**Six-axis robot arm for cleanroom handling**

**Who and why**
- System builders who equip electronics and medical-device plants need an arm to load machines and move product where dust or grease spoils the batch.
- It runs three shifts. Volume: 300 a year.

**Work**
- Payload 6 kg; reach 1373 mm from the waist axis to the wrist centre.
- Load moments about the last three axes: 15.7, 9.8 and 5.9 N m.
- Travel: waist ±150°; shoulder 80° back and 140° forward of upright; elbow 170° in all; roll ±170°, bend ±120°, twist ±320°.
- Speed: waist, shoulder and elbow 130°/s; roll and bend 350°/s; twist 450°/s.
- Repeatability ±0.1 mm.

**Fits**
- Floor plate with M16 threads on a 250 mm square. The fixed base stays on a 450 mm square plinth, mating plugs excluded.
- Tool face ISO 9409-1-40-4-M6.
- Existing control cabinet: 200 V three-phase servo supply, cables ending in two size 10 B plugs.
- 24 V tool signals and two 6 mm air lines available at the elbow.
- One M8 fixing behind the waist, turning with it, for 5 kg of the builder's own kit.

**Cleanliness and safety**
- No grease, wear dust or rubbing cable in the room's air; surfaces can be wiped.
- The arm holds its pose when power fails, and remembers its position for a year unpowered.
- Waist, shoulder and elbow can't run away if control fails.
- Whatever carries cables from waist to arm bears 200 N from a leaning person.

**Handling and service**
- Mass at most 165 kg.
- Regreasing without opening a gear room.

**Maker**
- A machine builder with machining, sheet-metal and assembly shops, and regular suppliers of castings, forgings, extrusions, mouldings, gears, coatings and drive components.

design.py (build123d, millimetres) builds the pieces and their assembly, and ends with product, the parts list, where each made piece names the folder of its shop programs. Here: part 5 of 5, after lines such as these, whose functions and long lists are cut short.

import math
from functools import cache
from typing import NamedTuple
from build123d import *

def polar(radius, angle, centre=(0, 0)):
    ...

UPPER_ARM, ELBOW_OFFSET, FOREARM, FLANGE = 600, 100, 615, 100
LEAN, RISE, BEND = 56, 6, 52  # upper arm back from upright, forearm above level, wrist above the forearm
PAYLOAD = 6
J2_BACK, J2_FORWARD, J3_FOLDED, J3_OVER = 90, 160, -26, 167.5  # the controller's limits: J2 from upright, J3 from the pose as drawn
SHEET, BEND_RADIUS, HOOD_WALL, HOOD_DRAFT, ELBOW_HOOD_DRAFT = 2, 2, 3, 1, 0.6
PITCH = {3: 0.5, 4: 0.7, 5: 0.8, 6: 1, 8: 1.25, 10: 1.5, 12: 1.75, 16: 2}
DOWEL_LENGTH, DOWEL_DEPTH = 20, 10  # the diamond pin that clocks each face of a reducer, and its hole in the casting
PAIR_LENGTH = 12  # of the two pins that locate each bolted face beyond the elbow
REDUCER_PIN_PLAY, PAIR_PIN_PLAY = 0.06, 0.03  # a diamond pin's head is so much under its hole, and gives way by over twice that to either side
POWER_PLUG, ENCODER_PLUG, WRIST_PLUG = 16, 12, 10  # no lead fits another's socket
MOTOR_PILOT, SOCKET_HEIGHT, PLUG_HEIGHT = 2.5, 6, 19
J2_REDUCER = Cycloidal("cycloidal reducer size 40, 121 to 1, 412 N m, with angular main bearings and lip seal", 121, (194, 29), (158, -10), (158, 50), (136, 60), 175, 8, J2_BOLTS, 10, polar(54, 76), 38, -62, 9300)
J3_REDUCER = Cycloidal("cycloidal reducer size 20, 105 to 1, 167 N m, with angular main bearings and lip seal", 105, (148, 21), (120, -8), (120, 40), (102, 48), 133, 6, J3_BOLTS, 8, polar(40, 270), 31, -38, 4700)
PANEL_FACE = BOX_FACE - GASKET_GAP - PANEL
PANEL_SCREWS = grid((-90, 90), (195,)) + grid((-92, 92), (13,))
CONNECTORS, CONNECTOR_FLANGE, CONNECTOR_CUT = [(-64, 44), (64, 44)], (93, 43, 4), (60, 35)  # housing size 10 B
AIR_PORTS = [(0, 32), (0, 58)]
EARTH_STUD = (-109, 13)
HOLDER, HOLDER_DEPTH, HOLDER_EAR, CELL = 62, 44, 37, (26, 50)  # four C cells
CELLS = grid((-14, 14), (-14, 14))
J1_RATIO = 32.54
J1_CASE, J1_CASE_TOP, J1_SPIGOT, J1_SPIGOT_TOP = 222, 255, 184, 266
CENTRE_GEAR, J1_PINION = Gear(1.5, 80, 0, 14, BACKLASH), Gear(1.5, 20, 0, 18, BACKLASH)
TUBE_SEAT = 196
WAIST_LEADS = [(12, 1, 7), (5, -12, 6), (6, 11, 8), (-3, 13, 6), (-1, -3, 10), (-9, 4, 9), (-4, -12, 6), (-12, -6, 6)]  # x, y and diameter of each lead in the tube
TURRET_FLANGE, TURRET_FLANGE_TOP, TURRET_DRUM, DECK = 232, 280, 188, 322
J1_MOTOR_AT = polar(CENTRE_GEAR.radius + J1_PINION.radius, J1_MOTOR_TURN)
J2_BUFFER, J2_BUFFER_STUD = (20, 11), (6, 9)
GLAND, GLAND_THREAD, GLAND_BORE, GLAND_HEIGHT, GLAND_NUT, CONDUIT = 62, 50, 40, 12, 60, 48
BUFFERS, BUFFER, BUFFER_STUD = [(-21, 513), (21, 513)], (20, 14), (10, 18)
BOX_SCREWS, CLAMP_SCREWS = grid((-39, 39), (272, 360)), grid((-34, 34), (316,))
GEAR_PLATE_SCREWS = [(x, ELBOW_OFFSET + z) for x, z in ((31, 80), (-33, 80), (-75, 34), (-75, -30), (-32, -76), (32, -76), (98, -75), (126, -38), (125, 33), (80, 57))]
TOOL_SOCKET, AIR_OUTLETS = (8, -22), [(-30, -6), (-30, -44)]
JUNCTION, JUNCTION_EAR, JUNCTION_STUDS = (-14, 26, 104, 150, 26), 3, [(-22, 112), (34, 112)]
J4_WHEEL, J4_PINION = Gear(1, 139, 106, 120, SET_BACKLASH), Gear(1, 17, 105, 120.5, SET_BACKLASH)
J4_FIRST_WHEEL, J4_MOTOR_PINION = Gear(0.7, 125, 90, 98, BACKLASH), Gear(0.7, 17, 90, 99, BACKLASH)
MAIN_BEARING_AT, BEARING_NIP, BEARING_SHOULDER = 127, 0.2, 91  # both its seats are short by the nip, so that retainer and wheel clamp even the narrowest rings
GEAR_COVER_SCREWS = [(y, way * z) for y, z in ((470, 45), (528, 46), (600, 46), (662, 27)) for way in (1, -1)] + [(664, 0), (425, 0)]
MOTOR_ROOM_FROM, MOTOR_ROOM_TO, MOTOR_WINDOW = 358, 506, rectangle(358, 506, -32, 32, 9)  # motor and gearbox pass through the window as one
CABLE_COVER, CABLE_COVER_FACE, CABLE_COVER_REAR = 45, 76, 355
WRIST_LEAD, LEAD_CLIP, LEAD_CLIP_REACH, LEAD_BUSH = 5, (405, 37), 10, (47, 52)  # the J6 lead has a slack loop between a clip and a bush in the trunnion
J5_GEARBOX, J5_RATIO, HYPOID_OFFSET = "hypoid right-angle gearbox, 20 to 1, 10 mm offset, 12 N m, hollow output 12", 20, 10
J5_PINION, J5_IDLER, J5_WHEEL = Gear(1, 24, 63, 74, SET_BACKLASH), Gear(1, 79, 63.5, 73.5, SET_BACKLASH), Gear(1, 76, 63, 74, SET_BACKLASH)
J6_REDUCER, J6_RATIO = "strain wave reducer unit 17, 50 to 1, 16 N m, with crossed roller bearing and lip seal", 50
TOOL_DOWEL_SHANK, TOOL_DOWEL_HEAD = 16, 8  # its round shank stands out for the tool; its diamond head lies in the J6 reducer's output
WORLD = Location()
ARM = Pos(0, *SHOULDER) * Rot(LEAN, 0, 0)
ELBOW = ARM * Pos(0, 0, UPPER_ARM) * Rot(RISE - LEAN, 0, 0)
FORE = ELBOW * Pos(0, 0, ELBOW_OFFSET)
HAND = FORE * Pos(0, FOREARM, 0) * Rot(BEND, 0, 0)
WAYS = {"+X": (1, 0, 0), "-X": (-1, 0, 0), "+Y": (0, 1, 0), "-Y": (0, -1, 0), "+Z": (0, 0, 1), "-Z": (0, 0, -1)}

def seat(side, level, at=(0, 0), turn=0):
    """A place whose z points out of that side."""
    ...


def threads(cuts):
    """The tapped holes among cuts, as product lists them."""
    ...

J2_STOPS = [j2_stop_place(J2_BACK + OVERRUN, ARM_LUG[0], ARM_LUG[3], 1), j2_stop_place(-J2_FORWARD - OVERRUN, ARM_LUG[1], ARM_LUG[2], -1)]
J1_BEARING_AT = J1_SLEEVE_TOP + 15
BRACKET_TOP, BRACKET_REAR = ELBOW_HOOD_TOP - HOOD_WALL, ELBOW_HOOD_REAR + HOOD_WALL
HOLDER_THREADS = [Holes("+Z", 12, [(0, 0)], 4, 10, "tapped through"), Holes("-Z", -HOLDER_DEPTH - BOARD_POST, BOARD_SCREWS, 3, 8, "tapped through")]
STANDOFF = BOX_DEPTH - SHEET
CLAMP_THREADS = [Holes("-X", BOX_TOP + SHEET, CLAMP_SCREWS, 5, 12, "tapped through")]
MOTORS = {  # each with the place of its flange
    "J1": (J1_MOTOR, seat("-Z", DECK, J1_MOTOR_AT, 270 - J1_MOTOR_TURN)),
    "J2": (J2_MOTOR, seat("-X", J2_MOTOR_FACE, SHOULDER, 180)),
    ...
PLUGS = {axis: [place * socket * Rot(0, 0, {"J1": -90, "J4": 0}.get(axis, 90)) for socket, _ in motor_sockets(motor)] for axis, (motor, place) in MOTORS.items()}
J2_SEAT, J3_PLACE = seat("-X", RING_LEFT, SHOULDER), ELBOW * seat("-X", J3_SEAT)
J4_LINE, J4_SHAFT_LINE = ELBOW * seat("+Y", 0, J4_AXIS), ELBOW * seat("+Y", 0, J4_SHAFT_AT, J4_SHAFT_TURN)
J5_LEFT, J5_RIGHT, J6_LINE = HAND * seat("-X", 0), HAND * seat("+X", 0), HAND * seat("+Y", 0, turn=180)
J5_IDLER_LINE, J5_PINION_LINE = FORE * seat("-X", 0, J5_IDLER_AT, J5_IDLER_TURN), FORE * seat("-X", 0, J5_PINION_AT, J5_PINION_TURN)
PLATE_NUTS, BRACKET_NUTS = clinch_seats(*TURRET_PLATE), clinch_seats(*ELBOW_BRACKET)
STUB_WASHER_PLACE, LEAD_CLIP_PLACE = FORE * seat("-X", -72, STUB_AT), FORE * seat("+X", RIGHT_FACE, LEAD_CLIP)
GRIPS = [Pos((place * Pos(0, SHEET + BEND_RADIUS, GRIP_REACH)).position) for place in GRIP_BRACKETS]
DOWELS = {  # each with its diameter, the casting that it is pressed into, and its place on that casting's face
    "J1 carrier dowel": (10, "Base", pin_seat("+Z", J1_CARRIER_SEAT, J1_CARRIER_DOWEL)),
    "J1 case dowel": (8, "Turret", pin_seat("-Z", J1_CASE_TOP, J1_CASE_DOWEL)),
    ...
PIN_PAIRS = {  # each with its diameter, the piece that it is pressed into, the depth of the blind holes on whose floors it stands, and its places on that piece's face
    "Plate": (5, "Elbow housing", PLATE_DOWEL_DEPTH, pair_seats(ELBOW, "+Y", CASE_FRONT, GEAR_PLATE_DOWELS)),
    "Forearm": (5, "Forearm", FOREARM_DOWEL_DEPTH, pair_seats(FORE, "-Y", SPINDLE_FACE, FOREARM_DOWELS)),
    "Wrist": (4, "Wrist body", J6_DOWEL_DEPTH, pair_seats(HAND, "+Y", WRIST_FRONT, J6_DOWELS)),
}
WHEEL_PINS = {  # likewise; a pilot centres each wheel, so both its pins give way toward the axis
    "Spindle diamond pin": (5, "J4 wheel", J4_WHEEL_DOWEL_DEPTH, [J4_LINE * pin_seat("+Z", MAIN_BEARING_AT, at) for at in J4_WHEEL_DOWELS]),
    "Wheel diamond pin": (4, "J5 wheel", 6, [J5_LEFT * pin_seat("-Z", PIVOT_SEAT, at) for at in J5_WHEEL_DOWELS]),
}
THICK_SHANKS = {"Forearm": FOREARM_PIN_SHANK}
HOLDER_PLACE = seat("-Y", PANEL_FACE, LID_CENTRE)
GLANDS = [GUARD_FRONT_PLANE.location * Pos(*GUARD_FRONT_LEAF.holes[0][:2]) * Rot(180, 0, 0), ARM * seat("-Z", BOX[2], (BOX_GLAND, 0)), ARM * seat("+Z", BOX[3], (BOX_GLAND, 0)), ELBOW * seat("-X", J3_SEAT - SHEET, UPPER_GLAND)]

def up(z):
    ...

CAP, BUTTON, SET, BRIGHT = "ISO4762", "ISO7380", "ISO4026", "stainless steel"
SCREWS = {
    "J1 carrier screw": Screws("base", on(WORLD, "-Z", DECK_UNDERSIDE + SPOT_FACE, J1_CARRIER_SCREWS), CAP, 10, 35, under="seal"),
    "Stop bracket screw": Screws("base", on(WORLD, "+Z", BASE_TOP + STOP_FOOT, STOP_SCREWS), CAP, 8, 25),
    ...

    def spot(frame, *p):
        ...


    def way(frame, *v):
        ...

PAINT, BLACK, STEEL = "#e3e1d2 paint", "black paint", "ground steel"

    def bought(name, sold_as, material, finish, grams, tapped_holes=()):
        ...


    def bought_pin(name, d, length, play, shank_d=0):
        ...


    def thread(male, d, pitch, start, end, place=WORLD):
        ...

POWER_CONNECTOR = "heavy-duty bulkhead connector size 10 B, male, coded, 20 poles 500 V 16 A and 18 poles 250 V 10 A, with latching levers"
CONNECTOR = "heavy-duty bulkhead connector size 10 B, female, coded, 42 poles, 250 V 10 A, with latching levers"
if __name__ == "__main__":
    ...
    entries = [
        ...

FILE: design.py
        bought("Tube grommet", "split cable bush 38 x 34, acetal", "acetal (POM)", "white plastic", 5),
        bought("Lead bush", "split cable bush 22 x 5, nbr", "rubber NBR", "black rubber", 2.5),
        bought("Lead clip", "P-clip for 5 mm cable, M4", "PA6", "black plastic", 0.4),
        bought("Pivot shim", "shim ring 40 x 44, 0.3 to 0.7 in steps of 0.02", "steel", STEEL, 1),
        bought("Earth washer", "serrated lock washer DIN 6798 A 4.3", "steel", "zinc steel", 0.15),
        bought("J4 shaft key", "parallel key DIN6885 A 5 x 5 x 12, steel C45", "steel", STEEL, 2.1),
        bought("J5 pinion key", "parallel key DIN6885 A 4 x 4 x 28, steel C45", "steel", STEEL, 3.4),
        bought("J1 pinion washer", "shaft end washer 5.3 x 20 x 2", "steel", STEEL, 4.5),
        bought("J5 pinion washer", "shaft end washer 5.3 x 18 x 2", "steel", STEEL, 3.6),
        bought("Stub washer", "shaft end washer 5.3 x 18 x 1.2", "steel", STEEL, 2.2),
        {f"{name} dowel": {"bought": f"ISO2338 {d}x{PAIR_LENGTH}"} for name, (d, *_) in PIN_PAIRS.items()},
        *(bought_pin(name, d, DOWEL_LENGTH, REDUCER_PIN_PLAY) for name, (d, _, _) in DOWELS.items()),
        bought_pin("Tool dowel", 6, TOOL_DOWEL_SHANK + TOOL_DOWEL_HEAD, PAIR_PIN_PLAY),
        *(bought_pin(f"{name} diamond pin", d, PAIR_LENGTH, PAIR_PIN_PLAY, THICK_SHANKS.get(name, d)) for name, (d, *_) in PIN_PAIRS.items()),
        *(bought_pin(name, d, PAIR_LENGTH, PAIR_PIN_PLAY) for name, (d, *_) in WHEEL_PINS.items()),
        {"Grip stud": {"bought": "STUD M4x12"}, "Grip nut": {"bought": "ISO10511 M4"}},
        {name: {"bought": "CLINCH M5"} for name in ("Plate nut", "Bracket nut", "Cover nut")},
        {"Junction stud": {"bought": "STUD M4x12"}, "Junction nut": {"bought": "ISO10511 M4"}, "Air inlet nut": {"bought": "ISO4035 M12"}, "Air outlet nut": {"bought": "ISO4035 M12"}},
        bought("Motor plug", "keyed right-angle servo plug M16, 250 V 20 A", "zinc", "nickel", 45, thread(True, POWER_PLUG, 1, 0, 0.5 - SOCKET_HEIGHT)),
        bought("Encoder plug", "keyed right-angle encoder plug M12, 8 poles, 30 V 2 A", "zinc", "nickel", 25, thread(True, ENCODER_PLUG, 1, 0, 0.5 - SOCKET_HEIGHT)),
        bought("Wrist plug", "keyed hybrid servo plug M10, 250 V 7 A", "brass", "nickel", 14, thread(True, WRIST_PLUG, 1, 0, 0.5 - SOCKET_HEIGHT)),
        bought("Power housing", POWER_CONNECTOR, "aluminium", "#7d8288 paint", 120),
        bought("Power insert", POWER_CONNECTOR, "PC", "#c9c7b2 plastic", 70),
        bought("Connector housing", CONNECTOR, "aluminium", "#7d8288 paint", 120),
        bought("Connector insert", CONNECTOR, "PC", "#c9c7b2 plastic", 70),
        bought("Air inlet", "bulkhead air port M12, for 6 mm tube", "brass", "nickel", 18, thread(True, 12, PITCH[12], 0, -12)),
        bought("Air outlet", "self-closing bulkhead air socket M12, for 6 mm tube", "stainless steel", BRIGHT, 40, thread(True, 12, PITCH[12], 0, -12)),
        bought("Earth terminal", "ring terminal M4, 2.5 mm2", "copper", "tin", 1.5),
        bought("Battery holder", "battery holder 4 x C, panel mount, leads, 6 V", "ABS", "black plastic", 95, threads(HOLDER_THREADS)),
        bought("Battery cap", "contact cap with bridging springs for 4 x C", "ABS", "black plastic", 18),
        bought("Cell", "alkaline cell LR14 (C), 1.5 V", "steel", "#c08a3e paint", 68),
        bought("Conduit gland", "conduit gland M50 for corrugated conduit 48", "PA6", "black plastic", 28, thread(True, GLAND_THREAD, 1.5, 0, -10)),
        bought("Gland nut", "slotted lock nut M50 x 1.5", "PA6", "black plastic", 6, thread(False, GLAND_THREAD, 1.5, 0, 6)),
        bought("Tool socket", "capped circular tool connector M30, 24 poles, 24 V 2 A", "aluminium", "black plastic", 70, thread(True, 30, 1.5, 0, -18)),
        bought("Socket nut", "slotted lock nut M30 x 1.5", "brass", "nickel", 16, thread(False, 30, 1.5, 0, 5)),
        bought("Junction block", "harness junction block with keyed sockets, 250 V 16 A", "PBT", "dark grey plastic", 70),
        bought("Harness clamp", "padded split harness clamp 32", "PA6", "black plastic", 45, threads(CLAMP_THREADS)),
        bought("Standoff", f"hexagon standoff M5 x {STANDOFF}, male and female", "steel", "zinc steel", 30, thread(True, 5, PITCH[5], 0, -12) + thread(False, 5, PITCH[5], STANDOFF, STANDOFF - 12)),
        bought("Buffer", "stop pin 20 x 14 with M10 stud, hardened core 14 in a polyurethane sleeve", "polyurethane on steel", "black rubber", 30, thread(True, BUFFER_STUD[0], PITCH[BUFFER_STUD[0]], 0, -BUFFER_STUD[1])),
        bought("J2 buffer", "stop buffer 20 x 11 with M6 stud", "polyurethane on steel", "black rubber", 12, thread(True, J2_BUFFER_STUD[0], PITCH[J2_BUFFER_STUD[0]], 0, -J2_BUFFER_STUD[1])),
        bought("Grease nipple", "grease nipple M6, DIN 71412 A, straight, capped", "steel", "#d9a514 plastic", 3, thread(True, 6, PITCH[6], 0, -5)),
        bought("Cable clip", "push-mount cable tie holder for a 4 mm hole", "PA6", "black plastic", 1),
        bought("Deck cap", "push-in blanking plug for an 8 mm hole, 20 head", "HDPE", "#d6d4c2 plastic", 0.5),
        {name: {"bought": f"{s.standard} M{s.d}x{s.length}", "finish": s.finish} for name, s in SCREWS.items()},
    ]
    pieces = {name: entry for group in entries for name, entry in group.items()}

    pairs = ("Buffer", "Collar half", "Air inlet", "Air inlet nut", "Air outlet", "Air outlet nut", "Junction stud", "Junction nut",
             "Grip stud", "Grip nut", "Tube grommet", "J2 stop block", "J2 buffer", "Lip seal 40", "Deck cap", *WHEEL_PINS)
    patterns = {"Cell": CELLS, "Standoff": BOX_SCREWS, "Plate nut": PLATE_NUTS, "Bracket nut": BRACKET_NUTS, "Panel spacer": PANEL_SCREWS, "Cover spacer": GEAR_COVER_SCREWS}

    def with_washer(name):
        return [f"{name} {SCREWS[name].under}", name] if SCREWS[name].under else [name]

    counts = dict.fromkeys(pairs, 2) | {name: len(places) for name, places in patterns.items()} | {part: len(s.places) for name, s in SCREWS.items() for part in with_washer(name)}

    def copies(*names):
        """All copies of each piece, or the one whose number is given."""
        return [copy for name in names for copy in ([f"{name}-{k + 1}" for k in range(counts.get(name, 1))] if name in pieces else [name])]

    def fixed(axis):
        return [f"{axis} {section}" for section in ("stator", "brake", "encoder")]

    def plugs(*numbers):
        return [f"{kind} plug-{k}" for k in numbers for kind in ("Motor", "Encoder")]

    members = {
        "base": ["Base", "J1 reducer carrier"],
        "turret": ["Turret", "J1 reducer case", "J1 case O-ring", "J1 case dowel", "Bearing 60 outer ring", "Lip seal 45-1", "Rear block", "Zero mark", *fixed("J1"), *fixed("J2"), "J2 reducer case", "J2 case O-ring", "J2 case dowel", *plugs(1, 2),
                   "J2 stop block", "J2 buffer", "Grip bracket-2", "Harness grip-2", "Turret plate", "Plate nut", "Guard", "Guard roof", "Guard stay", "J1 motor O-ring", "J2 motor O-ring", "Shoulder hood", "Conduit gland-1", "Gland nut-1"],
        "centre gear": ["Centre gear", "J1 reducer sleeve", "Bearing 60 inner ring"],
        "J1 rotor": ["J1 rotor", "J1 pinion", "J1 pinion washer"],
        "J2 rotor": ["J2 rotor", "J2 reducer input"],
        "upper arm": ["Upper arm", "J2 reducer carrier", "J3 reducer carrier", "J2 carrier O-ring", "J3 carrier O-ring", "J2 arm dowel", "J3 arm dowel", "Arm plate", "Standoff", "Cable box", "Harness clamp", "Buffer", "Grease nipple",
                      "Conduit gland-2", "Conduit gland-3", "Gland nut-2", "Gland nut-3"],
        "elbow": ["Elbow housing", "J3 reducer case", "J3 case O-ring", "J3 case dowel", *fixed("J3"), *fixed("J4"), *plugs(3, 4), "Bearing 6901 outer ring-1", "Bearing 6901 outer ring-2", "Eccentric bush", "Bearing 70 outer ring",
                  "Bearing retainer", "Lip seal 45-2", "Lip seal 80", "Gear plate", "Plate dowel", "Plate diamond pin", "Top strap", "Cable clip-1", "Elbow bracket", "Tool socket", "Socket nut", "Air outlet", "Air outlet nut",
                  "J3 motor O-ring", "J4 motor O-ring", "Gear case seal", "Bracket nut", "Junction stud", "Junction block", "Junction nut", "Elbow hood", "Conduit gland-4", "Gland nut-4"],
        "J3 rotor": ["J3 rotor", "J3 reducer input"],
        "J4 rotor": ["J4 rotor", "J4 motor pinion"],
        "J4 shaft": ["J4 pinion shaft", "J4 shaft key", "J4 first wheel", "Bearing 6901 inner ring-1", "Bearing 6901 inner ring-2"],
        "forearm": ["Forearm", "Forearm dowel", "Forearm diamond pin", "Spindle", "Spindle diamond pin", "J4 wheel", "Bearing 70 inner ring", "Collar half", *fixed("J5"), "Wrist plug-1", "J5 gearbox", "Bearing 6902 outer ring-2", "Eccentric stub",
                    "Bearing 6902 inner ring-1", "Stub washer", "Bearing 40 outer ring-1", "Bearing 40 outer ring-2", "Lip seal 40", "Gear gasket", "Cover spacer", "Gear cover", "Cover nut", "Lead clip", "Cable cover", "Cable clip-2"],
        "J5 rotor": ["J5 rotor", "J5 gearbox input"],
        "J5 pinion": ["J5 pinion shaft", "J5 gearbox output", "J5 pinion key", "J5 pinion washer", "Bearing 6902 inner ring-2"],
        "J5 idler": ["J5 idler", "Bearing 6902 outer ring-1"],
        "wrist": ["Wrist body", "J5 wheel", "Wheel diamond pin", "Trunnion", "Pivot shim", "Lead bush", "Bearing 40 inner ring-1", "Bearing 40 inner ring-2", "J6 housing", "Wrist dowel", "Wrist diamond pin", *fixed("J6"), "Wrist plug-2", "J6 reducer case"],
        "J6 rotor": ["J6 rotor", "J6 wave generator"],
        "flange": ["Tool flange", "J6 flexspline", "Tool dowel"],
    }
    bodies = {body: copies(*names, *(part for name, s in SCREWS.items() if s.body == body for part in with_washer(name))) for body, names in members.items()}

    # One ring of each ball bearing is pressed, on the bench; the other slides into its place by hand. The first J4 wheel is shrunk on.
    pressed = [("Bearing 60 inner ring", "Centre gear"), ("Bearing 6901 inner ring-1", "J4 pinion shaft"), ("Bearing 6901 outer ring-2", "Eccentric bush"), ("Bearing 6902 outer ring-1", "J5 idler"), ("Bearing 6902 inner ring-2", "J5 pinion shaft"),
               ("Bearing 40 inner ring-1", "J5 wheel"), ("Bearing 40 inner ring-2", "Trunnion"), ("J4 first wheel", "J4 pinion shaft"), ("Cable tube", "Base"), ("Lip seal 45-1", "Turret"), ("Lip seal 45-2", "Elbow housing"), ("Lip seal 80", "Gear plate"),
               ("Tool dowel", "Tool flange"), ("Harness grip-1", "Grip bracket-1"), ("Harness grip-2", "Grip bracket-2"), ("Lead bush", "Trunnion"), ("Cover nut", "Gear cover"), *((name, casting) for name, (_, casting, _) in DOWELS.items()),
               *((copy, host) for name, host in (("Deck cap", "Base"), ("Lip seal 40", "Forearm"), *((f"{name} {kind}", host) for name, (_, host, *_) in PIN_PAIRS.items() for kind in ("dowel", "diamond pin")),
                                                 *((name, host) for name, (_, host, *_) in WHEEL_PINS.items()),
                                                 ("Tube grommet", "Cable tube"), ("Grip stud", "Connector panel"), ("Plate nut", "Turret plate"), ("Bracket nut", "Elbow bracket"), ("Junction stud", "Elbow bracket")) for copy in copies(name))]
    joins = [[*copies(*pair), "press"] for pair in pressed] + [["Guard-1", "Guard roof-1", "weld"], ["Guard stay-1", "Guard roof-1", "weld"], ["Cable clip-1", "Top strap-1", "snap"], ["Cable clip-2", "Cable cover-1", "snap"]]

    # ------------------------------------------------------------ axes
    def hinge(name, on_body, moves, place, travel=None, axis=(0, 0, 1)):
        return {"name": name, "type": "hinge", "on": on_body, "moves": moves, "at": spot(place, 0, 0, 0), "axis": way(place, *axis), **({"range": travel} if travel else {})}

    # Ranges count from the pose as drawn, in which J4 stands half a turn from its zero.
    # The controller limits J2 and J3 together, so that the arm can't meet its own base; here each has its whole range
    joints = [
        hinge("J1", "base", "turret", up(J1_CASE_TOP - 15), [-170, 170]),
        hinge("J2", "turret", "upper arm", J2_SEAT * up(15), [-J2_FORWARD - LEAN, J2_BACK - LEAN], (0, 0, -1)),
        hinge("J3", "upper arm", "elbow", J3_PLACE * up(15), [J3_FOLDED, J3_OVER], (0, 0, -1)),
        hinge("J4", "elbow", "forearm", J4_LINE * up(MAIN_BEARING_AT), [-370, 10]),
        hinge("J5", "forearm", "wrist", HAND, [-140 - BEND, 140 - BEND], (1, 0, 0)),
        hinge("J6", "wrist", "flange", J6_LINE * up(85), [-360, 360]),
        hinge("J1 centre gear", "turret", "centre gear", up(J1_BEARING_AT)),
        hinge("J1 motor", "turret", "J1 rotor", seat("+Z", DECK, J1_MOTOR_AT)),
        hinge("J2 motor", "turret", "J2 rotor", MOTORS["J2"][1], axis=(0, 0, -1)),
        hinge("J3 motor", "elbow", "J3 rotor", MOTORS["J3"][1], axis=(0, 0, -1)),
        hinge("J4 shaft", "elbow", "J4 shaft", J4_SHAFT_LINE * up(110)),
        hinge("J4 motor", "elbow", "J4 rotor", MOTORS["J4"][1]),
        hinge("J5 idler", "forearm", "J5 idler", J5_IDLER_LINE * up(68), axis=(0, 0, -1)),
        hinge("J5 pinion", "forearm", "J5 pinion", J5_PINION_LINE * up(59), axis=(0, 0, -1)),
        hinge("J5 motor", "forearm", "J5 rotor", MOTORS["J5"][1]),
        hinge("J6 motor", "wrist", "J6 rotor", MOTORS["J6"][1]),
    ]

    def geared(follows, drive, follower, driver, *between):
        return {"follows": follows, "drive": drive, "ratio": -driver.teeth / follower.teeth, "between": copies(*between)}

    def unit(follows, drive, ratio, *between):
        return {"follows": follows, "drive": drive, "ratio": ratio, "between": copies(*between), "unit": True}

    couples = [
        unit("J1 centre gear", "J1", -J1_RATIO, "J1 reducer sleeve", "J1 reducer carrier"),
        geared("J1 motor", "J1 centre gear", J1_PINION, CENTRE_GEAR, "J1 pinion", "Centre gear"),
        unit("J2 motor", "J2", J2_REDUCER.ratio, "J2 reducer input", "J2 reducer carrier"),
        unit("J3 motor", "J3", -J3_REDUCER.ratio, "J3 reducer input", "J3 reducer carrier"),
        geared("J4 shaft", "J4", J4_PINION, J4_WHEEL, "J4 pinion shaft", "J4 wheel"),
        geared("J4 motor", "J4 shaft", J4_MOTOR_PINION, J4_FIRST_WHEEL, "J4 motor pinion", "J4 first wheel"),
        geared("J5 idler", "J5", J5_IDLER, J5_WHEEL, "J5 idler", "J5 wheel"),
        geared("J5 pinion", "J5 idler", J5_PINION, J5_IDLER, "J5 pinion shaft", "J5 idler"),
        unit("J5 motor", "J5 pinion", J5_RATIO, "J5 gearbox input", "J5 gearbox output"),
        unit("J6 motor", "J6", -J6_RATIO, "J6 wave generator", "J6 flexspline"),
    ]
    # Rated torque: the motor's (3.2, 4.8, 2.4, 1.27, 0.64 and 0.32 N m) x ratio x efficiency, or the reducer's rating if that is less.
    # Peak torque is set in the amplifier: to what the reducers and the J5 gearbox allow, and at J4 to 340 MPa at the root of the last pinion.
    drives = [{"joint": axis, "by": copies(f"{axis} stator", f"{axis} rotor"), "rated": rated, "peak": peak, "speed": speed, "brake": True}
              for axis, rated, peak, speed in (("J1", 330, 980, 150), ("J2", 412, 1029, 160), ("J3", 167, 412, 170), ("J4", 70, 100, 400), ("J5", 28, 36, 400), ("J6", 11, 33, 520))]

    # ------------------------------------------------------------ cables
    def via(body, frame, p, direction):
        return [body, spot(frame, *p), way(frame, *direction)]

    def through_gland(body, k, z, sense):
        return via(body, GLANDS[k], (0, 0, z), (0, 0, sense))

    def into_plug(body, axis, k):
        return via(body, PLUGS[axis][k], (18, 0, 10), (-1, 0, 0)) if len(PLUGS[axis]) > 1 else via(body, PLUGS[axis][k], (0, 0, PLUG_HEIGHT), (0, 0, -1))

    def up_the_waist(k, finish, source, *onward):
        """From a connector or port through the grip on the panel, loose across the base and up the cable tube, and through the grip in the turret."""
        x, y, d = WAIST_LEADS[k]
        marks = (("base", GRIPS[0], -8), ("base", GRIPS[0], 2), ("base", WORLD, TUBE_SEAT - 19), ("turret", WORLD, DECK + 5), ("turret", GRIPS[1], -8), ("turret", GRIPS[1], 2))
        return cable(d, finish, source, *(via(body, frame, (x, y, z), (0, 0, 1)) for body, frame, z in marks), *onward)

    def beside(spine, across_it, above):
        """A line that keeps its place in the bundle."""
        line, side = [], Vector(1, 0, 0)
        for body, p, direction in spine:
            along = Vector(direction)
            side = (side - along * side.dot(along)).normalized()
            line.append([body, list(Vector(p) + side * across_it + along.cross(side) * above), direction])
        return line

    def cable(d, finish, *through):
        return {"d": d, "finish": finish, "through": list(through)}

    CUFF = 62
    # Between their cuffs the conduits are 520 and 350 long; with bends of 80 the longest reach of J2 takes 503, and that of J3 341
    lower_loop = [through_gland("turret", 0, CUFF, 1), via("turret", WORLD, (-210, 102, 246), (0.25, 0.85, 0.47)), via("upper arm", WORLD, (-196, 122, 448), (0, -0.55, 0.83)), through_gland("upper arm", 1, CUFF, -1)]
    upper_loop = [through_gland("upper arm", 2, CUFF, 1), via("upper arm", ELBOW, (-208, 60, -51), (-0.4, -0.7, 0.6)), via("elbow", ELBOW, (-224, -17, 70), (0.45, -0.35, 0.8)), through_gland("elbow", 3, CUFF, -1)]
    spine = [via("turret", WORLD, (2, -44, 536), (0, -1, 0)), via("turret", WORLD, (5, -84, 494), (0, 0, -1)), via("turret", WORLD, (5, -84, 412), (0, 0, -1)), via("turret", WORLD, (-24, -46, 362), (-0.75, 0.5, -0.4)),
             via("turret", WORLD, (-85, -48, 342), (-0.9, -0.35, -0.2)), via("turret", WORLD, (-140, -82, 327), (-0.95, -0.15, -0.24)), through_gland("turret", 0, -4, 1),
             *lower_loop, through_gland("upper arm", 1, 0, -1), through_gland("upper arm", 2, 0, 1), *upper_loop, through_gland("elbow", 3, -4, -1)]
    POWER, SIGNAL = (via("base", WORLD, (x, PANEL_FACE + 22, z), heading) for (x, z), heading in zip(CONNECTORS, ((0.3, 0.5, 0.8), (-0.85, 0.5, 0))))
    LOOP_CENTRE, LOOP, LEAD_LINE = 470, 25, CABLE_COVER_FACE - 9  # the J6 lead's turn under the cable cover

    JUNCTION_FRONT = BRACKET_REAR + SHEET + JUNCTION[4]
    # Supply rails, all from the controller's cabinet, whose stop chain opens two contactors and drops the brakes:
    #   motors   200 V three-phase from the six-axis amplifier, left connector; peak 16 A (J1), 16 A (J2), 12 A (J3), 7 A (J4), 4 A (J5), 2.5 A (J6)
    #            (a third of that for longer), all 18 phases on its 16 A pins and the brakes on its 10 A pins; each lead has an earth core from the connector's shell to the motor's frame, and the panel has its own earth screw
    #   brakes   90 V DC, 1.2 A in all, from the amplifier's brake output, in each motor's power lead
    #   encoders 5 V, 1.8 A in all, and their serial lines, right connector; 6 V, 0.2 mA from the four cells by way of the battery board's fuse and diode
    #   tool     24 V, 1 A and its inputs and outputs, right connector to the tool socket; two air lines from the panel to the elbow
    # J1 and J2 have leads of their own; J3 to J6 and the tool share the two arm bundles as far as the junction block.
    # J5 and J6 each have one lead for power, brake and encoder
    cables = [
        up_the_waist(0, "black rubber", POWER, via("turret", WORLD, (55, 6, 536), (1, 0.25, 0)), into_plug("turret", "J1", 0)),
        up_the_waist(1, "grey rubber", SIGNAL, via("turret", WORLD, (52, -14, 546), (1, 0.1, 0)), into_plug("turret", "J1", 1)),
        up_the_waist(2, "black rubber", POWER, via("turret", WORLD, (26, 26, 527), (0.7, 0.7, 0)), via("turret", WORLD, (48, 54, 490), (0.15, 0.3, -0.95)), into_plug("turret", "J2", 0)),
        up_the_waist(3, "grey rubber", SIGNAL, via("turret", WORLD, (22, 36, 538), (0.7, 0.7, 0)), via("turret", WORLD, (58, 64, 502), (0.45, 0.2, -0.87)), into_plug("turret", "J2", 1)),
        up_the_waist(4, "black rubber", POWER, *beside(spine, 5, 5), via("elbow", ELBOW, (JUNCTION[0] + 4, JUNCTION_FRONT - 2, 138), (0.8, -0.6, 0))),
        up_the_waist(5, "grey rubber", SIGNAL, *beside(spine, -5, 5), via("elbow", ELBOW, (JUNCTION[0] + 4, JUNCTION_FRONT - 2, 124), (0.8, -0.6, 0))),
        *(up_the_waist(k, "blue plastic", via("base", WORLD, (x, PANEL_FACE + 12, z), (0, 1, 0)), *beside(spine, aside, -5), via("elbow", ELBOW, (*outlet, BRACKET_TOP - 12), (0, 0, 1)))
          for (x, z), k, aside, outlet in zip(AIR_PORTS, (6, 7), (4, -4), AIR_OUTLETS)),
        cable(6, "black rubber", via("elbow", ELBOW, (-6, JUNCTION_FRONT - 12, JUNCTION[2]), (0, 0, -1)), into_plug("elbow", "J3", 0)),
        cable(5, "grey rubber", via("elbow", ELBOW, (-6, JUNCTION_FRONT, 110), (0, 1, 0)), via("elbow", ELBOW, (20, 8, 78), (0.7, 0.4, -0.6)), into_plug("elbow", "J3", 1)),
        cable(5, "black rubber", via("elbow", ELBOW, (18, JUNCTION_FRONT, 110), (0, 1, 0)), into_plug("elbow", "J4", 0)),
        cable(5, "grey rubber", via("elbow", ELBOW, (18, JUNCTION_FRONT - 9, JUNCTION[2]), (0, 0, -1)), into_plug("elbow", "J4", 1)),
        cable(5, "grey rubber", via("elbow", ELBOW, (TOOL_SOCKET[0], JUNCTION_FRONT, 134), (0, 1, 0)), via("elbow", ELBOW, (*TOOL_SOCKET, BRACKET_TOP - 18), (0, 0, 1))),
        cable(WRIST_LEAD, "black rubber", via("elbow", ELBOW, (4, JUNCTION_FRONT, 122), (0, 1, 0)), via("elbow", FORE, (-4, 60, 0), (0, 1, 0)), via("forearm", FORE, (-4, 200, 0), (0, 1, 0)), via("forearm", FORE, (33, MOTOR_ROOM_FROM, 0), (0.1, 1, 0)),
              via("forearm", FORE, (LEAD_LINE, 398, 0), (0, 1, 0)), into_plug("forearm", "J5", 0)),
        cable(WRIST_LEAD, "black rubber", via("elbow", ELBOW, (16, JUNCTION_FRONT, 122), (0, 1, 0)), via("elbow", FORE, (5, 60, 0), (0, 1, 0)), via("forearm", FORE, (5, 200, 0), (0, 1, 0)), via("forearm", FORE, (32, MOTOR_ROOM_FROM, 12), (0.1, 1, 0)),
              *(via("forearm", LEAD_CLIP_PLACE, (y, -LEAD_CLIP_REACH, WRIST_LEAD / 2 + 1), (1, 0, 0)) for y in (-4, 4)),
              *(via("forearm", FORE, (LEAD_LINE - 7 + angle * 7 / 360, *polar(LOOP, 90 - angle, (LOOP_CENTRE, 0))), (0, *polar(1, -angle))) for angle in range(0, 361, 90)),
              via("forearm", FORE, (LEAD_LINE, FOREARM - 15, 0), (0, 1, 0)), via("wrist", J5_RIGHT, (0, 0, LEAD_BUSH[1]), (0, 0, -1)), into_plug("wrist", "J6", 0)),
        cable(3, "red plastic", via("base", HOLDER_PLACE, (0, -HOLDER / 2, -30), (0, -1, 0)), via("base", HOLDER_PLACE, (0, -46, -48), (0, 0, -1)), via("base", HOLDER_PLACE, (0, -24, -58), (0, 1, 0))),
        cable(3, "red plastic", via("base", HOLDER_PLACE, (14, -24, -58), (0, -1, 0)), via("base", WORLD, Vector(SIGNAL[1]) + (12, 0, 8), (0, -1, 0))),
        cable(3, "#b9c22e plastic", via("base", WORLD, (EARTH_STUD[0], PANEL_FACE - 10, EARTH_STUD[1] - 7.5), (0, -1, 0)), via("base", WORLD, (-100, -215, 2), (0.3, -1, 0)), via("base", WORLD, (-96, -340, 2), (-0.3, -1, 0))),
        cable(CONDUIT, "#3b3b40 plastic", through_gland("turret", 0, 4, 1), *lower_loop, through_gland("upper arm", 1, 4, -1)),
        cable(CONDUIT, "#3b3b40 plastic", through_gland("upper arm", 2, 4, 1), *upper_loop, through_gland("elbow", 3, 4, -1)),
        *(cable(d, finish, through_gland(body, k, start, 1), through_gland(body, k, end, 1)) for k, body in enumerate(("turret", "upper arm", "upper arm", "elbow"))
          for d, finish, start, end in ((CONDUIT + 4, "#a4581c plastic", GLAND_HEIGHT + 2, CUFF), (CONDUIT + 8, "#5a5a60 plastic", 30, 42))),
    ]

    # ------------------------------------------------------------ order of assembly
    def put(frame, side, travel, *names):
        return {"put": [copy for name in names for copy in ([name] if name[0] == "@" else copies(name))], "from": way(frame, *WAYS[side]), "travel": travel}

    def first(*names):
        return {"put": copies(*names)}

    def drive_in(*names):
        """Each kind of screw in one step, or one by one if they point different ways."""
        steps = []
        for name in names:
            s = SCREWS[name]
            ways = [way(place, 0, 0, 1) for place in s.places]
            together = all(math.dist(w, ways[0]) < 1e-6 for w in ways)
            steps += [put(s.places[0], "+Z", s.length + 2, part) for part in with_washer(name)] if together else [put(place, "+Z", s.length + 2, copy) for place, copy in zip(s.places, copies(name))]
        return steps

    def dowel_in(*names):
        return [put(DOWELS[name][2], "+Z", DOWEL_LENGTH, name) for name in names]

    def clinch(name, places):
        return [put(place, "+Z", 5, copy) for place, copy in zip(places, copies(name))]

    def group(name, *steps):
        return {"group": name, "steps": list(steps)}

    def motor_unit(axis):
        return [*fixed(axis), f"{axis} rotor"]

    def rings(size, k=1):
        return f"Bearing {size} outer ring-{k}", f"Bearing {size} inner ring-{k}"

    def plug_in(axis):
        return put(PLUGS[axis][0], "+Z", 8, *plugs(int(axis[1])))

    def gland_in(k):
        return put(GLANDS[k], "+Z", 15, f"Conduit gland-{k + 1}"), put(GLANDS[k], "-Z", 10, f"Gland nut-{k + 1}")

    def reducer_group(axis, place):
        return group(f"{axis} reducer", first(*(f"{axis} reducer {part}" for part in ("case", "carrier", "input"))), put(place, "-Z", 60, f"{axis} case O-ring"), put(place, "+Z", 10, f"{axis} carrier O-ring"))

    def grip_group(k):
        return group(f"grip {k}", first(f"Grip bracket-{k}"), put(WORLD, "+Z", 10, f"Harness grip-{k}"))

    def stop_group(k):
        return group(f"J2 stop {k}", first(f"J2 stop block-{k}"), put(J2_STOPS[k - 1], "-X", 10, f"J2 buffer-{k}")), put(WORLD, "-X", 25, f"@J2 stop {k}")

    order = [
        first("Base"),
        put(WORLD, "+Z", 40, "Cable tube"), *dowel_in("J1 carrier dowel"), put(WORLD, "+Z", 8, "Deck cap"), *drive_in("Front screw"),
        group("J1 reducer", first("J1 reducer carrier", "J1 reducer case", "J1 reducer sleeve"), put(WORLD, "-Z", 12, "J1 carrier O-ring"), put(WORLD, "+Z", 35, "J1 case O-ring")),
        put(WORLD, "+Z", 130, "@J1 reducer"), *drive_in("J1 carrier screw"),
        group("centre gear", first("Centre gear"), put(WORLD, "+Z", 12, *rings(60))), put(WORLD, "+Z", 45, "@centre gear"), *drive_in("Centre gear screw"),
        group("turret", first("Turret"), put(WORLD, "-Z", 70, "Lip seal 45-1"), *dowel_in("J1 case dowel", "J2 case dowel")),
        put(WORLD, "+Z", 80, "@turret"), *drive_in("Turret screw", "Ledge screw", "Turret plug"), put(WORLD, "-Z", 12, "Tube grommet-1"), put(WORLD, "+Z", 12, "Tube grommet-2"),
        grip_group(2), put(WORLD, "-Y", 20, "@grip 2"), *drive_in("Grip screw"),
        put(WORLD, "+Z", 20, "Rear block"), put(WORLD, "-Y", 20, "Zero mark"), *drive_in("Mark screw", "Block screw", "Blanking bolt"),
        put(WORLD, "-Y", 30, "Stop bracket"), *drive_in("Stop bracket screw"),
        group("J1 motor", first(*motor_unit("J1")), put(WORLD, "-Z", 20, "J1 pinion"), put(WORLD, "-Z", 5, "J1 pinion washer"), *drive_in("J1 pinion screw"), plug_in("J1")),
        put(WORLD, "+Z", 5, "J1 motor O-ring"), put(WORLD, "+Z", 60, "@J1 motor"), *drive_in("J1 motor screw"),
        reducer_group("J2", J2_SEAT), put(WORLD, "-X", 70, "@J2 reducer"), *drive_in("J2 case screw"),
        group("J2 motor", first(*motor_unit("J2")), plug_in("J2")), put(WORLD, "+X", 5, "J2 motor O-ring"), put(WORLD, "+X", 50, "@J2 motor"), *drive_in("J2 motor screw", "J2 input screw"),
        group("turret plate", first("Turret plate"), *clinch("Plate nut", PLATE_NUTS)), put(WORLD, "-X", 40, "@turret plate"), *drive_in("Turret plate screw"),
        group("guard", first("Guard"), put(WORLD, "+Z", 30, "Guard roof"), put(WORLD, "+Y", 20, "Guard stay"), *gland_in(0)), put(WORLD, "-X", 30, "@guard"), *drive_in("Guard screw", "Stay screw"),
        *stop_group(1), *stop_group(2), *drive_in("Stop block screw"),
        group("upper arm", first("Upper arm"), *dowel_in("J2 arm dowel", "J3 arm dowel"), put(ARM, "+X", 20, "Buffer"), put(ARM, "-X", 8, "Grease nipple"), *drive_in("Grease plug"), put(ARM, "-X", 10, "Arm plate"), *drive_in("Arm plate screw", "Arm plate bolt"), put(ARM, "-X", 15, "Standoff")),
        put(ARM, "-X", 50, "@upper arm"), *drive_in("J2 arm screw"),
        group("elbow", first("Elbow housing"), put(ELBOW, "+Y", 80, "Lip seal 45-2"), put(ELBOW, "+Y", 12, "Plate dowel", "Plate diamond pin"), *dowel_in("J3 case dowel"), *drive_in("Elbow plug"),
              group("J4 shaft", first("J4 pinion shaft"), put(J4_SHAFT_LINE, "+X", 8, "J4 shaft key"), put(ELBOW, "-Y", 25, "J4 first wheel"), put(ELBOW, "-Y", 8, *rings(6901))), put(ELBOW, "+Y", 70, "@J4 shaft"),
              group("J4 motor", first(*motor_unit("J4")), put(ELBOW, "+Y", 18, "J4 motor pinion"), *drive_in("J4 set screw"), plug_in("J4")),
              put(ELBOW, "-Y", 5, "J4 motor O-ring"), put(ELBOW, "-Y", 50, "@J4 motor"), *drive_in("J4 motor screw"),
              reducer_group("J3", J3_PLACE), put(ELBOW, "-X", 45, "@J3 reducer"), *drive_in("J3 case screw"),
              group("J3 motor", first(*motor_unit("J3")), plug_in("J3")), put(ELBOW, "+X", 5, "J3 motor O-ring"), put(ELBOW, "+X", 40, "@J3 motor"), *drive_in("J3 motor screw", "J3 input screw"),
              group("elbow bracket", first("Elbow bracket"), *clinch("Bracket nut", [ELBOW * place for place in BRACKET_NUTS]), put(ELBOW, "-Y", 14, "Junction stud"), *drive_in("Blanking screw"),
                    put(ELBOW, "+Z", 14, "Air outlet"), put(ELBOW, "-Z", 12, "Air outlet nut"), put(ELBOW, "+Z", 20, "Tool socket"), put(ELBOW, "-Z", 18, "Socket nut"), *gland_in(3),
                    put(ELBOW, "+Y", 12, "Junction block"), put(ELBOW, "+Y", 9, "Junction nut")),
              put(ELBOW, "-Y", 120, "@elbow bracket"), *drive_in("Bracket screw", "J3 stop screw"),
              put(ELBOW, "+Z", 10, "Top strap"), *drive_in("Strap screw"), put(ELBOW, "+Z", 8, "Cable clip-1")),
        put(ELBOW, "+X", 45, "@elbow"), *drive_in("J3 arm screw"),
        group("forearm", first("Forearm"), put(FORE, "-Y", 10, "Forearm dowel", "Forearm diamond pin"), put(FORE, "-X", 30, "Lip seal 40-1"), put(FORE, "+X", 14, "Lip seal 40-2"),
              group("J5 drive", first("J5 gearbox", "J5 gearbox input", "J5 gearbox output"), put(FORE, "-Y", 15, *motor_unit("J5")), *drive_in("J5 motor screw"), put(FORE, "+X", 8, "Wrist plug-1")),
              put(FORE, "+X", 90, "@J5 drive"), *drive_in("Gearbox screw"),
              group("J5 pinion", first("J5 pinion shaft"), put(FORE, "+X", 85, *rings(6902, 2)), put(J5_PINION_LINE, "+X", 6, "J5 pinion key")), put(FORE, "-X", 100, "@J5 pinion"), put(FORE, "+X", 45, "J5 pinion washer"), *drive_in("J5 pinion screw"),
              put(FORE, "-X", 22, "Eccentric stub"), group("J5 idler", first("J5 idler"), put(FORE, "-X", 10, *rings(6902))), put(FORE, "-X", 18, "@J5 idler"), put(FORE, "-X", 8, "Stub washer"), *drive_in("Stub screw"),
              group("wrist", first("J6 housing"), put(HAND, "-Y", 25, *motor_unit("J6")), *drive_in("J6 motor screw"), put(HAND, "+Y", 35, "J6 reducer case", "J6 flexspline", "J6 wave generator"), *drive_in("J6 case screw", "J6 input screw", "J6 plug"),
                    group("tool flange", first("Tool flange"), put(HAND, "+Y", 20, "Tool dowel")), put(HAND, "+Y", 10, "@tool flange"), *drive_in("Flange screw"),
                    group("wrist body", first("Wrist body"), put(HAND, "+Y", 10, "Wrist dowel", "Wrist diamond pin")), put(HAND, "-Y", 110, "@wrist body"), *drive_in("J6 plate screw")),
              put(HAND, "+Y", 160, "@wrist"), group("J5 wheel", first("J5 wheel"), put(FORE, "+X", 8, "Wheel diamond pin"), put(FORE, "+X", 35, *rings(40))), put(FORE, "-X", 46, "@J5 wheel"), *drive_in("J5 wheel screw"),
              put(FORE, "+X", 42, "Wrist plug-2"), group("trunnion", first("Trunnion"), put(FORE, "-X", 22, "Pivot shim"), put(FORE, "-X", 22, *rings(40, 2))), put(FORE, "+X", 22, "@trunnion"), *drive_in("Trunnion screw"),
              put(FORE, "+X", 15, "Lead bush"), put(FORE, "+X", 8, "Lead clip"), *drive_in("Lead clip screw"),
              put(FORE, "-X", 8, "Gear gasket"), put(FORE, "-X", 4, "Cover spacer"), group("gear cover", first("Gear cover"), put(FORE, "+X", 5, "Cover nut")), put(FORE, "-X", 8, "@gear cover"),
              *drive_in("Gear cover screw", "J5 grease plug", "Forearm plug"),
              put(FORE, "-Y", 20, "Spindle"), *drive_in("Forearm screw"),
              group("gear plate", first("Gear plate"), put(ELBOW, "-Y", 20, "Gear case seal"), put(ELBOW, "+Y", 12, "Lip seal 80"), put(ELBOW, "-Y", 15, *rings(70)),
                    group("bush", first("Eccentric bush"), put(ELBOW, "-Y", 8, *rings(6901, 2))), put(ELBOW, "-Y", 10, "@bush"), *drive_in("Bush set screw"), put(ELBOW, "-Y", 10, "Bearing retainer"), *drive_in("Boss screw", "J4 grease plug")),
              put(ELBOW, "-Y", 80, "@gear plate"), group("J4 wheel", first("J4 wheel"), put(ELBOW, "+Y", 10, "Spindle diamond pin")), put(ELBOW, "-Y", 60, "@J4 wheel"), *drive_in("J4 wheel screw")),
        put(FORE, "+Y", 85, "@forearm"),
        *({"put": [copy], "path": [list(18 * Vector(way(FORE, 0, 1, 0))), list(60 * Vector(way(FORE, x, 0, z - ELBOW_OFFSET)).normalized())]} for copy, (x, z) in zip(copies("Gear plate screw"), GEAR_PLATE_SCREWS)),
        put(FORE, "+X", 62, "Collar half-1"), put(FORE, "-X", 62, "Collar half-2"), *drive_in("Collar screw"),
        put(FORE, "+X", 15, "Cable cover"), *drive_in("Cable cover screw"), put(FORE, "+X", 8, "Cable clip-2"),
        group("cable box", first("Cable box"), *gland_in(1), *gland_in(2), put(ARM, "+X", 72, "Harness clamp"), *drive_in("Clamp screw", "Box end screw")), put(ARM, "-X", 75, "@cable box"), *drive_in("Box screw"),
        put(ELBOW, "+X", 200, "Elbow hood"), *drive_in("Elbow hood screw", "Elbow hood rim screw"),
        put(WORLD, "+X", 215, "Shoulder hood"), *drive_in("Hood tab screw", "Hood front screw"),
        group("panel", first("Connector panel"), put(WORLD, "-Y", 14, "Grip stud"), *(put(WORLD, "-Y", 25, f"{name} housing", f"{name} insert") for name in ("Power", "Connector")), *drive_in("Connector screw"), put(WORLD, "-Y", 14, "Air inlet"), put(WORLD, "+Y", 10, "Air inlet nut"),
              grip_group(1), put(WORLD, "+Y", 12, "@grip 1"), put(WORLD, "+Y", 9, "Grip nut"),
              group("battery holder", first("Battery holder"), put(WORLD, "+Y", 8, "Battery board"), *drive_in("Board screw")), put(WORLD, "-Y", 60, "@battery holder"), *drive_in("Holder screw")),
        put(WORLD, "-Y", 10, "Panel gasket"), put(WORLD, "-Y", 4, "Panel spacer"), put(WORLD, "-Y", 65, "@panel"), *drive_in("Panel screw"), put(WORLD, "-Y", 4, "Earth washer"), put(WORLD, "-Y", 8, "Earth terminal"), *drive_in("Earth screw"),
        put(WORLD, "-Y", 52, "Cell"), put(WORLD, "-Y", 8, "Battery cap"), *drive_in("Battery cap screw"), put(WORLD, "-Y", 22, "Battery lid"), *drive_in("Lid screw"),
    ]

    product = {
        "name": "Six-axis cleanroom robot arm, 6 kg",
        "yearly": 300,
        "pieces": pieces,
        "bodies": bodies,
        "joins": joins,
        "joints": joints,
        "couples": couples,
        "drives": drives,
        "tools": [{"on": "Tool flange-1", "at": spot(HAND, 0, FLANGE, 0), "payload_kg": PAYLOAD}],
        "cables": cables,
        "order": order,
        "show": [
            {"move": {"J1": 85, "J2": -62, "J3": 52, "J5": -138}, "seconds": 1.4},
            {"move": {"J2": -92, "J3": 58, "J5": -114, "J6": 90}, "seconds": 0.8},
            {"move": {"J1": 0, "J2": -56, "J3": 70, "J4": -180, "J5": -10, "J6": -90}, "seconds": 1.3},
            {"move": {"J1": -90, "J2": -96, "J3": 66, "J4": -180, "J5": 14, "J6": 270}, "seconds": 1.4},
            {"move": {"J1": 0, "J2": 0, "J3": 0, "J4": 0, "J5": 0, "J6": 0}, "seconds": 1.5},
        ],
        "stands": False,
        "mounted": copies("Base"),  # by the four M16 anchors of the site, which are left out
        "spec": {"grams": 135000, "volts": 200, "mates": [["Base-1", "holes 250"], ["Tool flange-1", "PCD 40"]],
                 "loads": [{"on": "Tool flange-1", "newtons": round(PAYLOAD * 9.81), "way": [0, 0, -1], "at": spot(HAND, 0, FLANGE, 0)},
                           *({"joint": axis, "newton_metres": moment} for axis, moment in (("J4", 15.7), ("J5", 9.8), ("J6", 5.9))),
                           {"on": "Guard roof-1", "newtons": 200, "way": [0, 0, -1], "at": [-200, -60, 370]}]},
    }
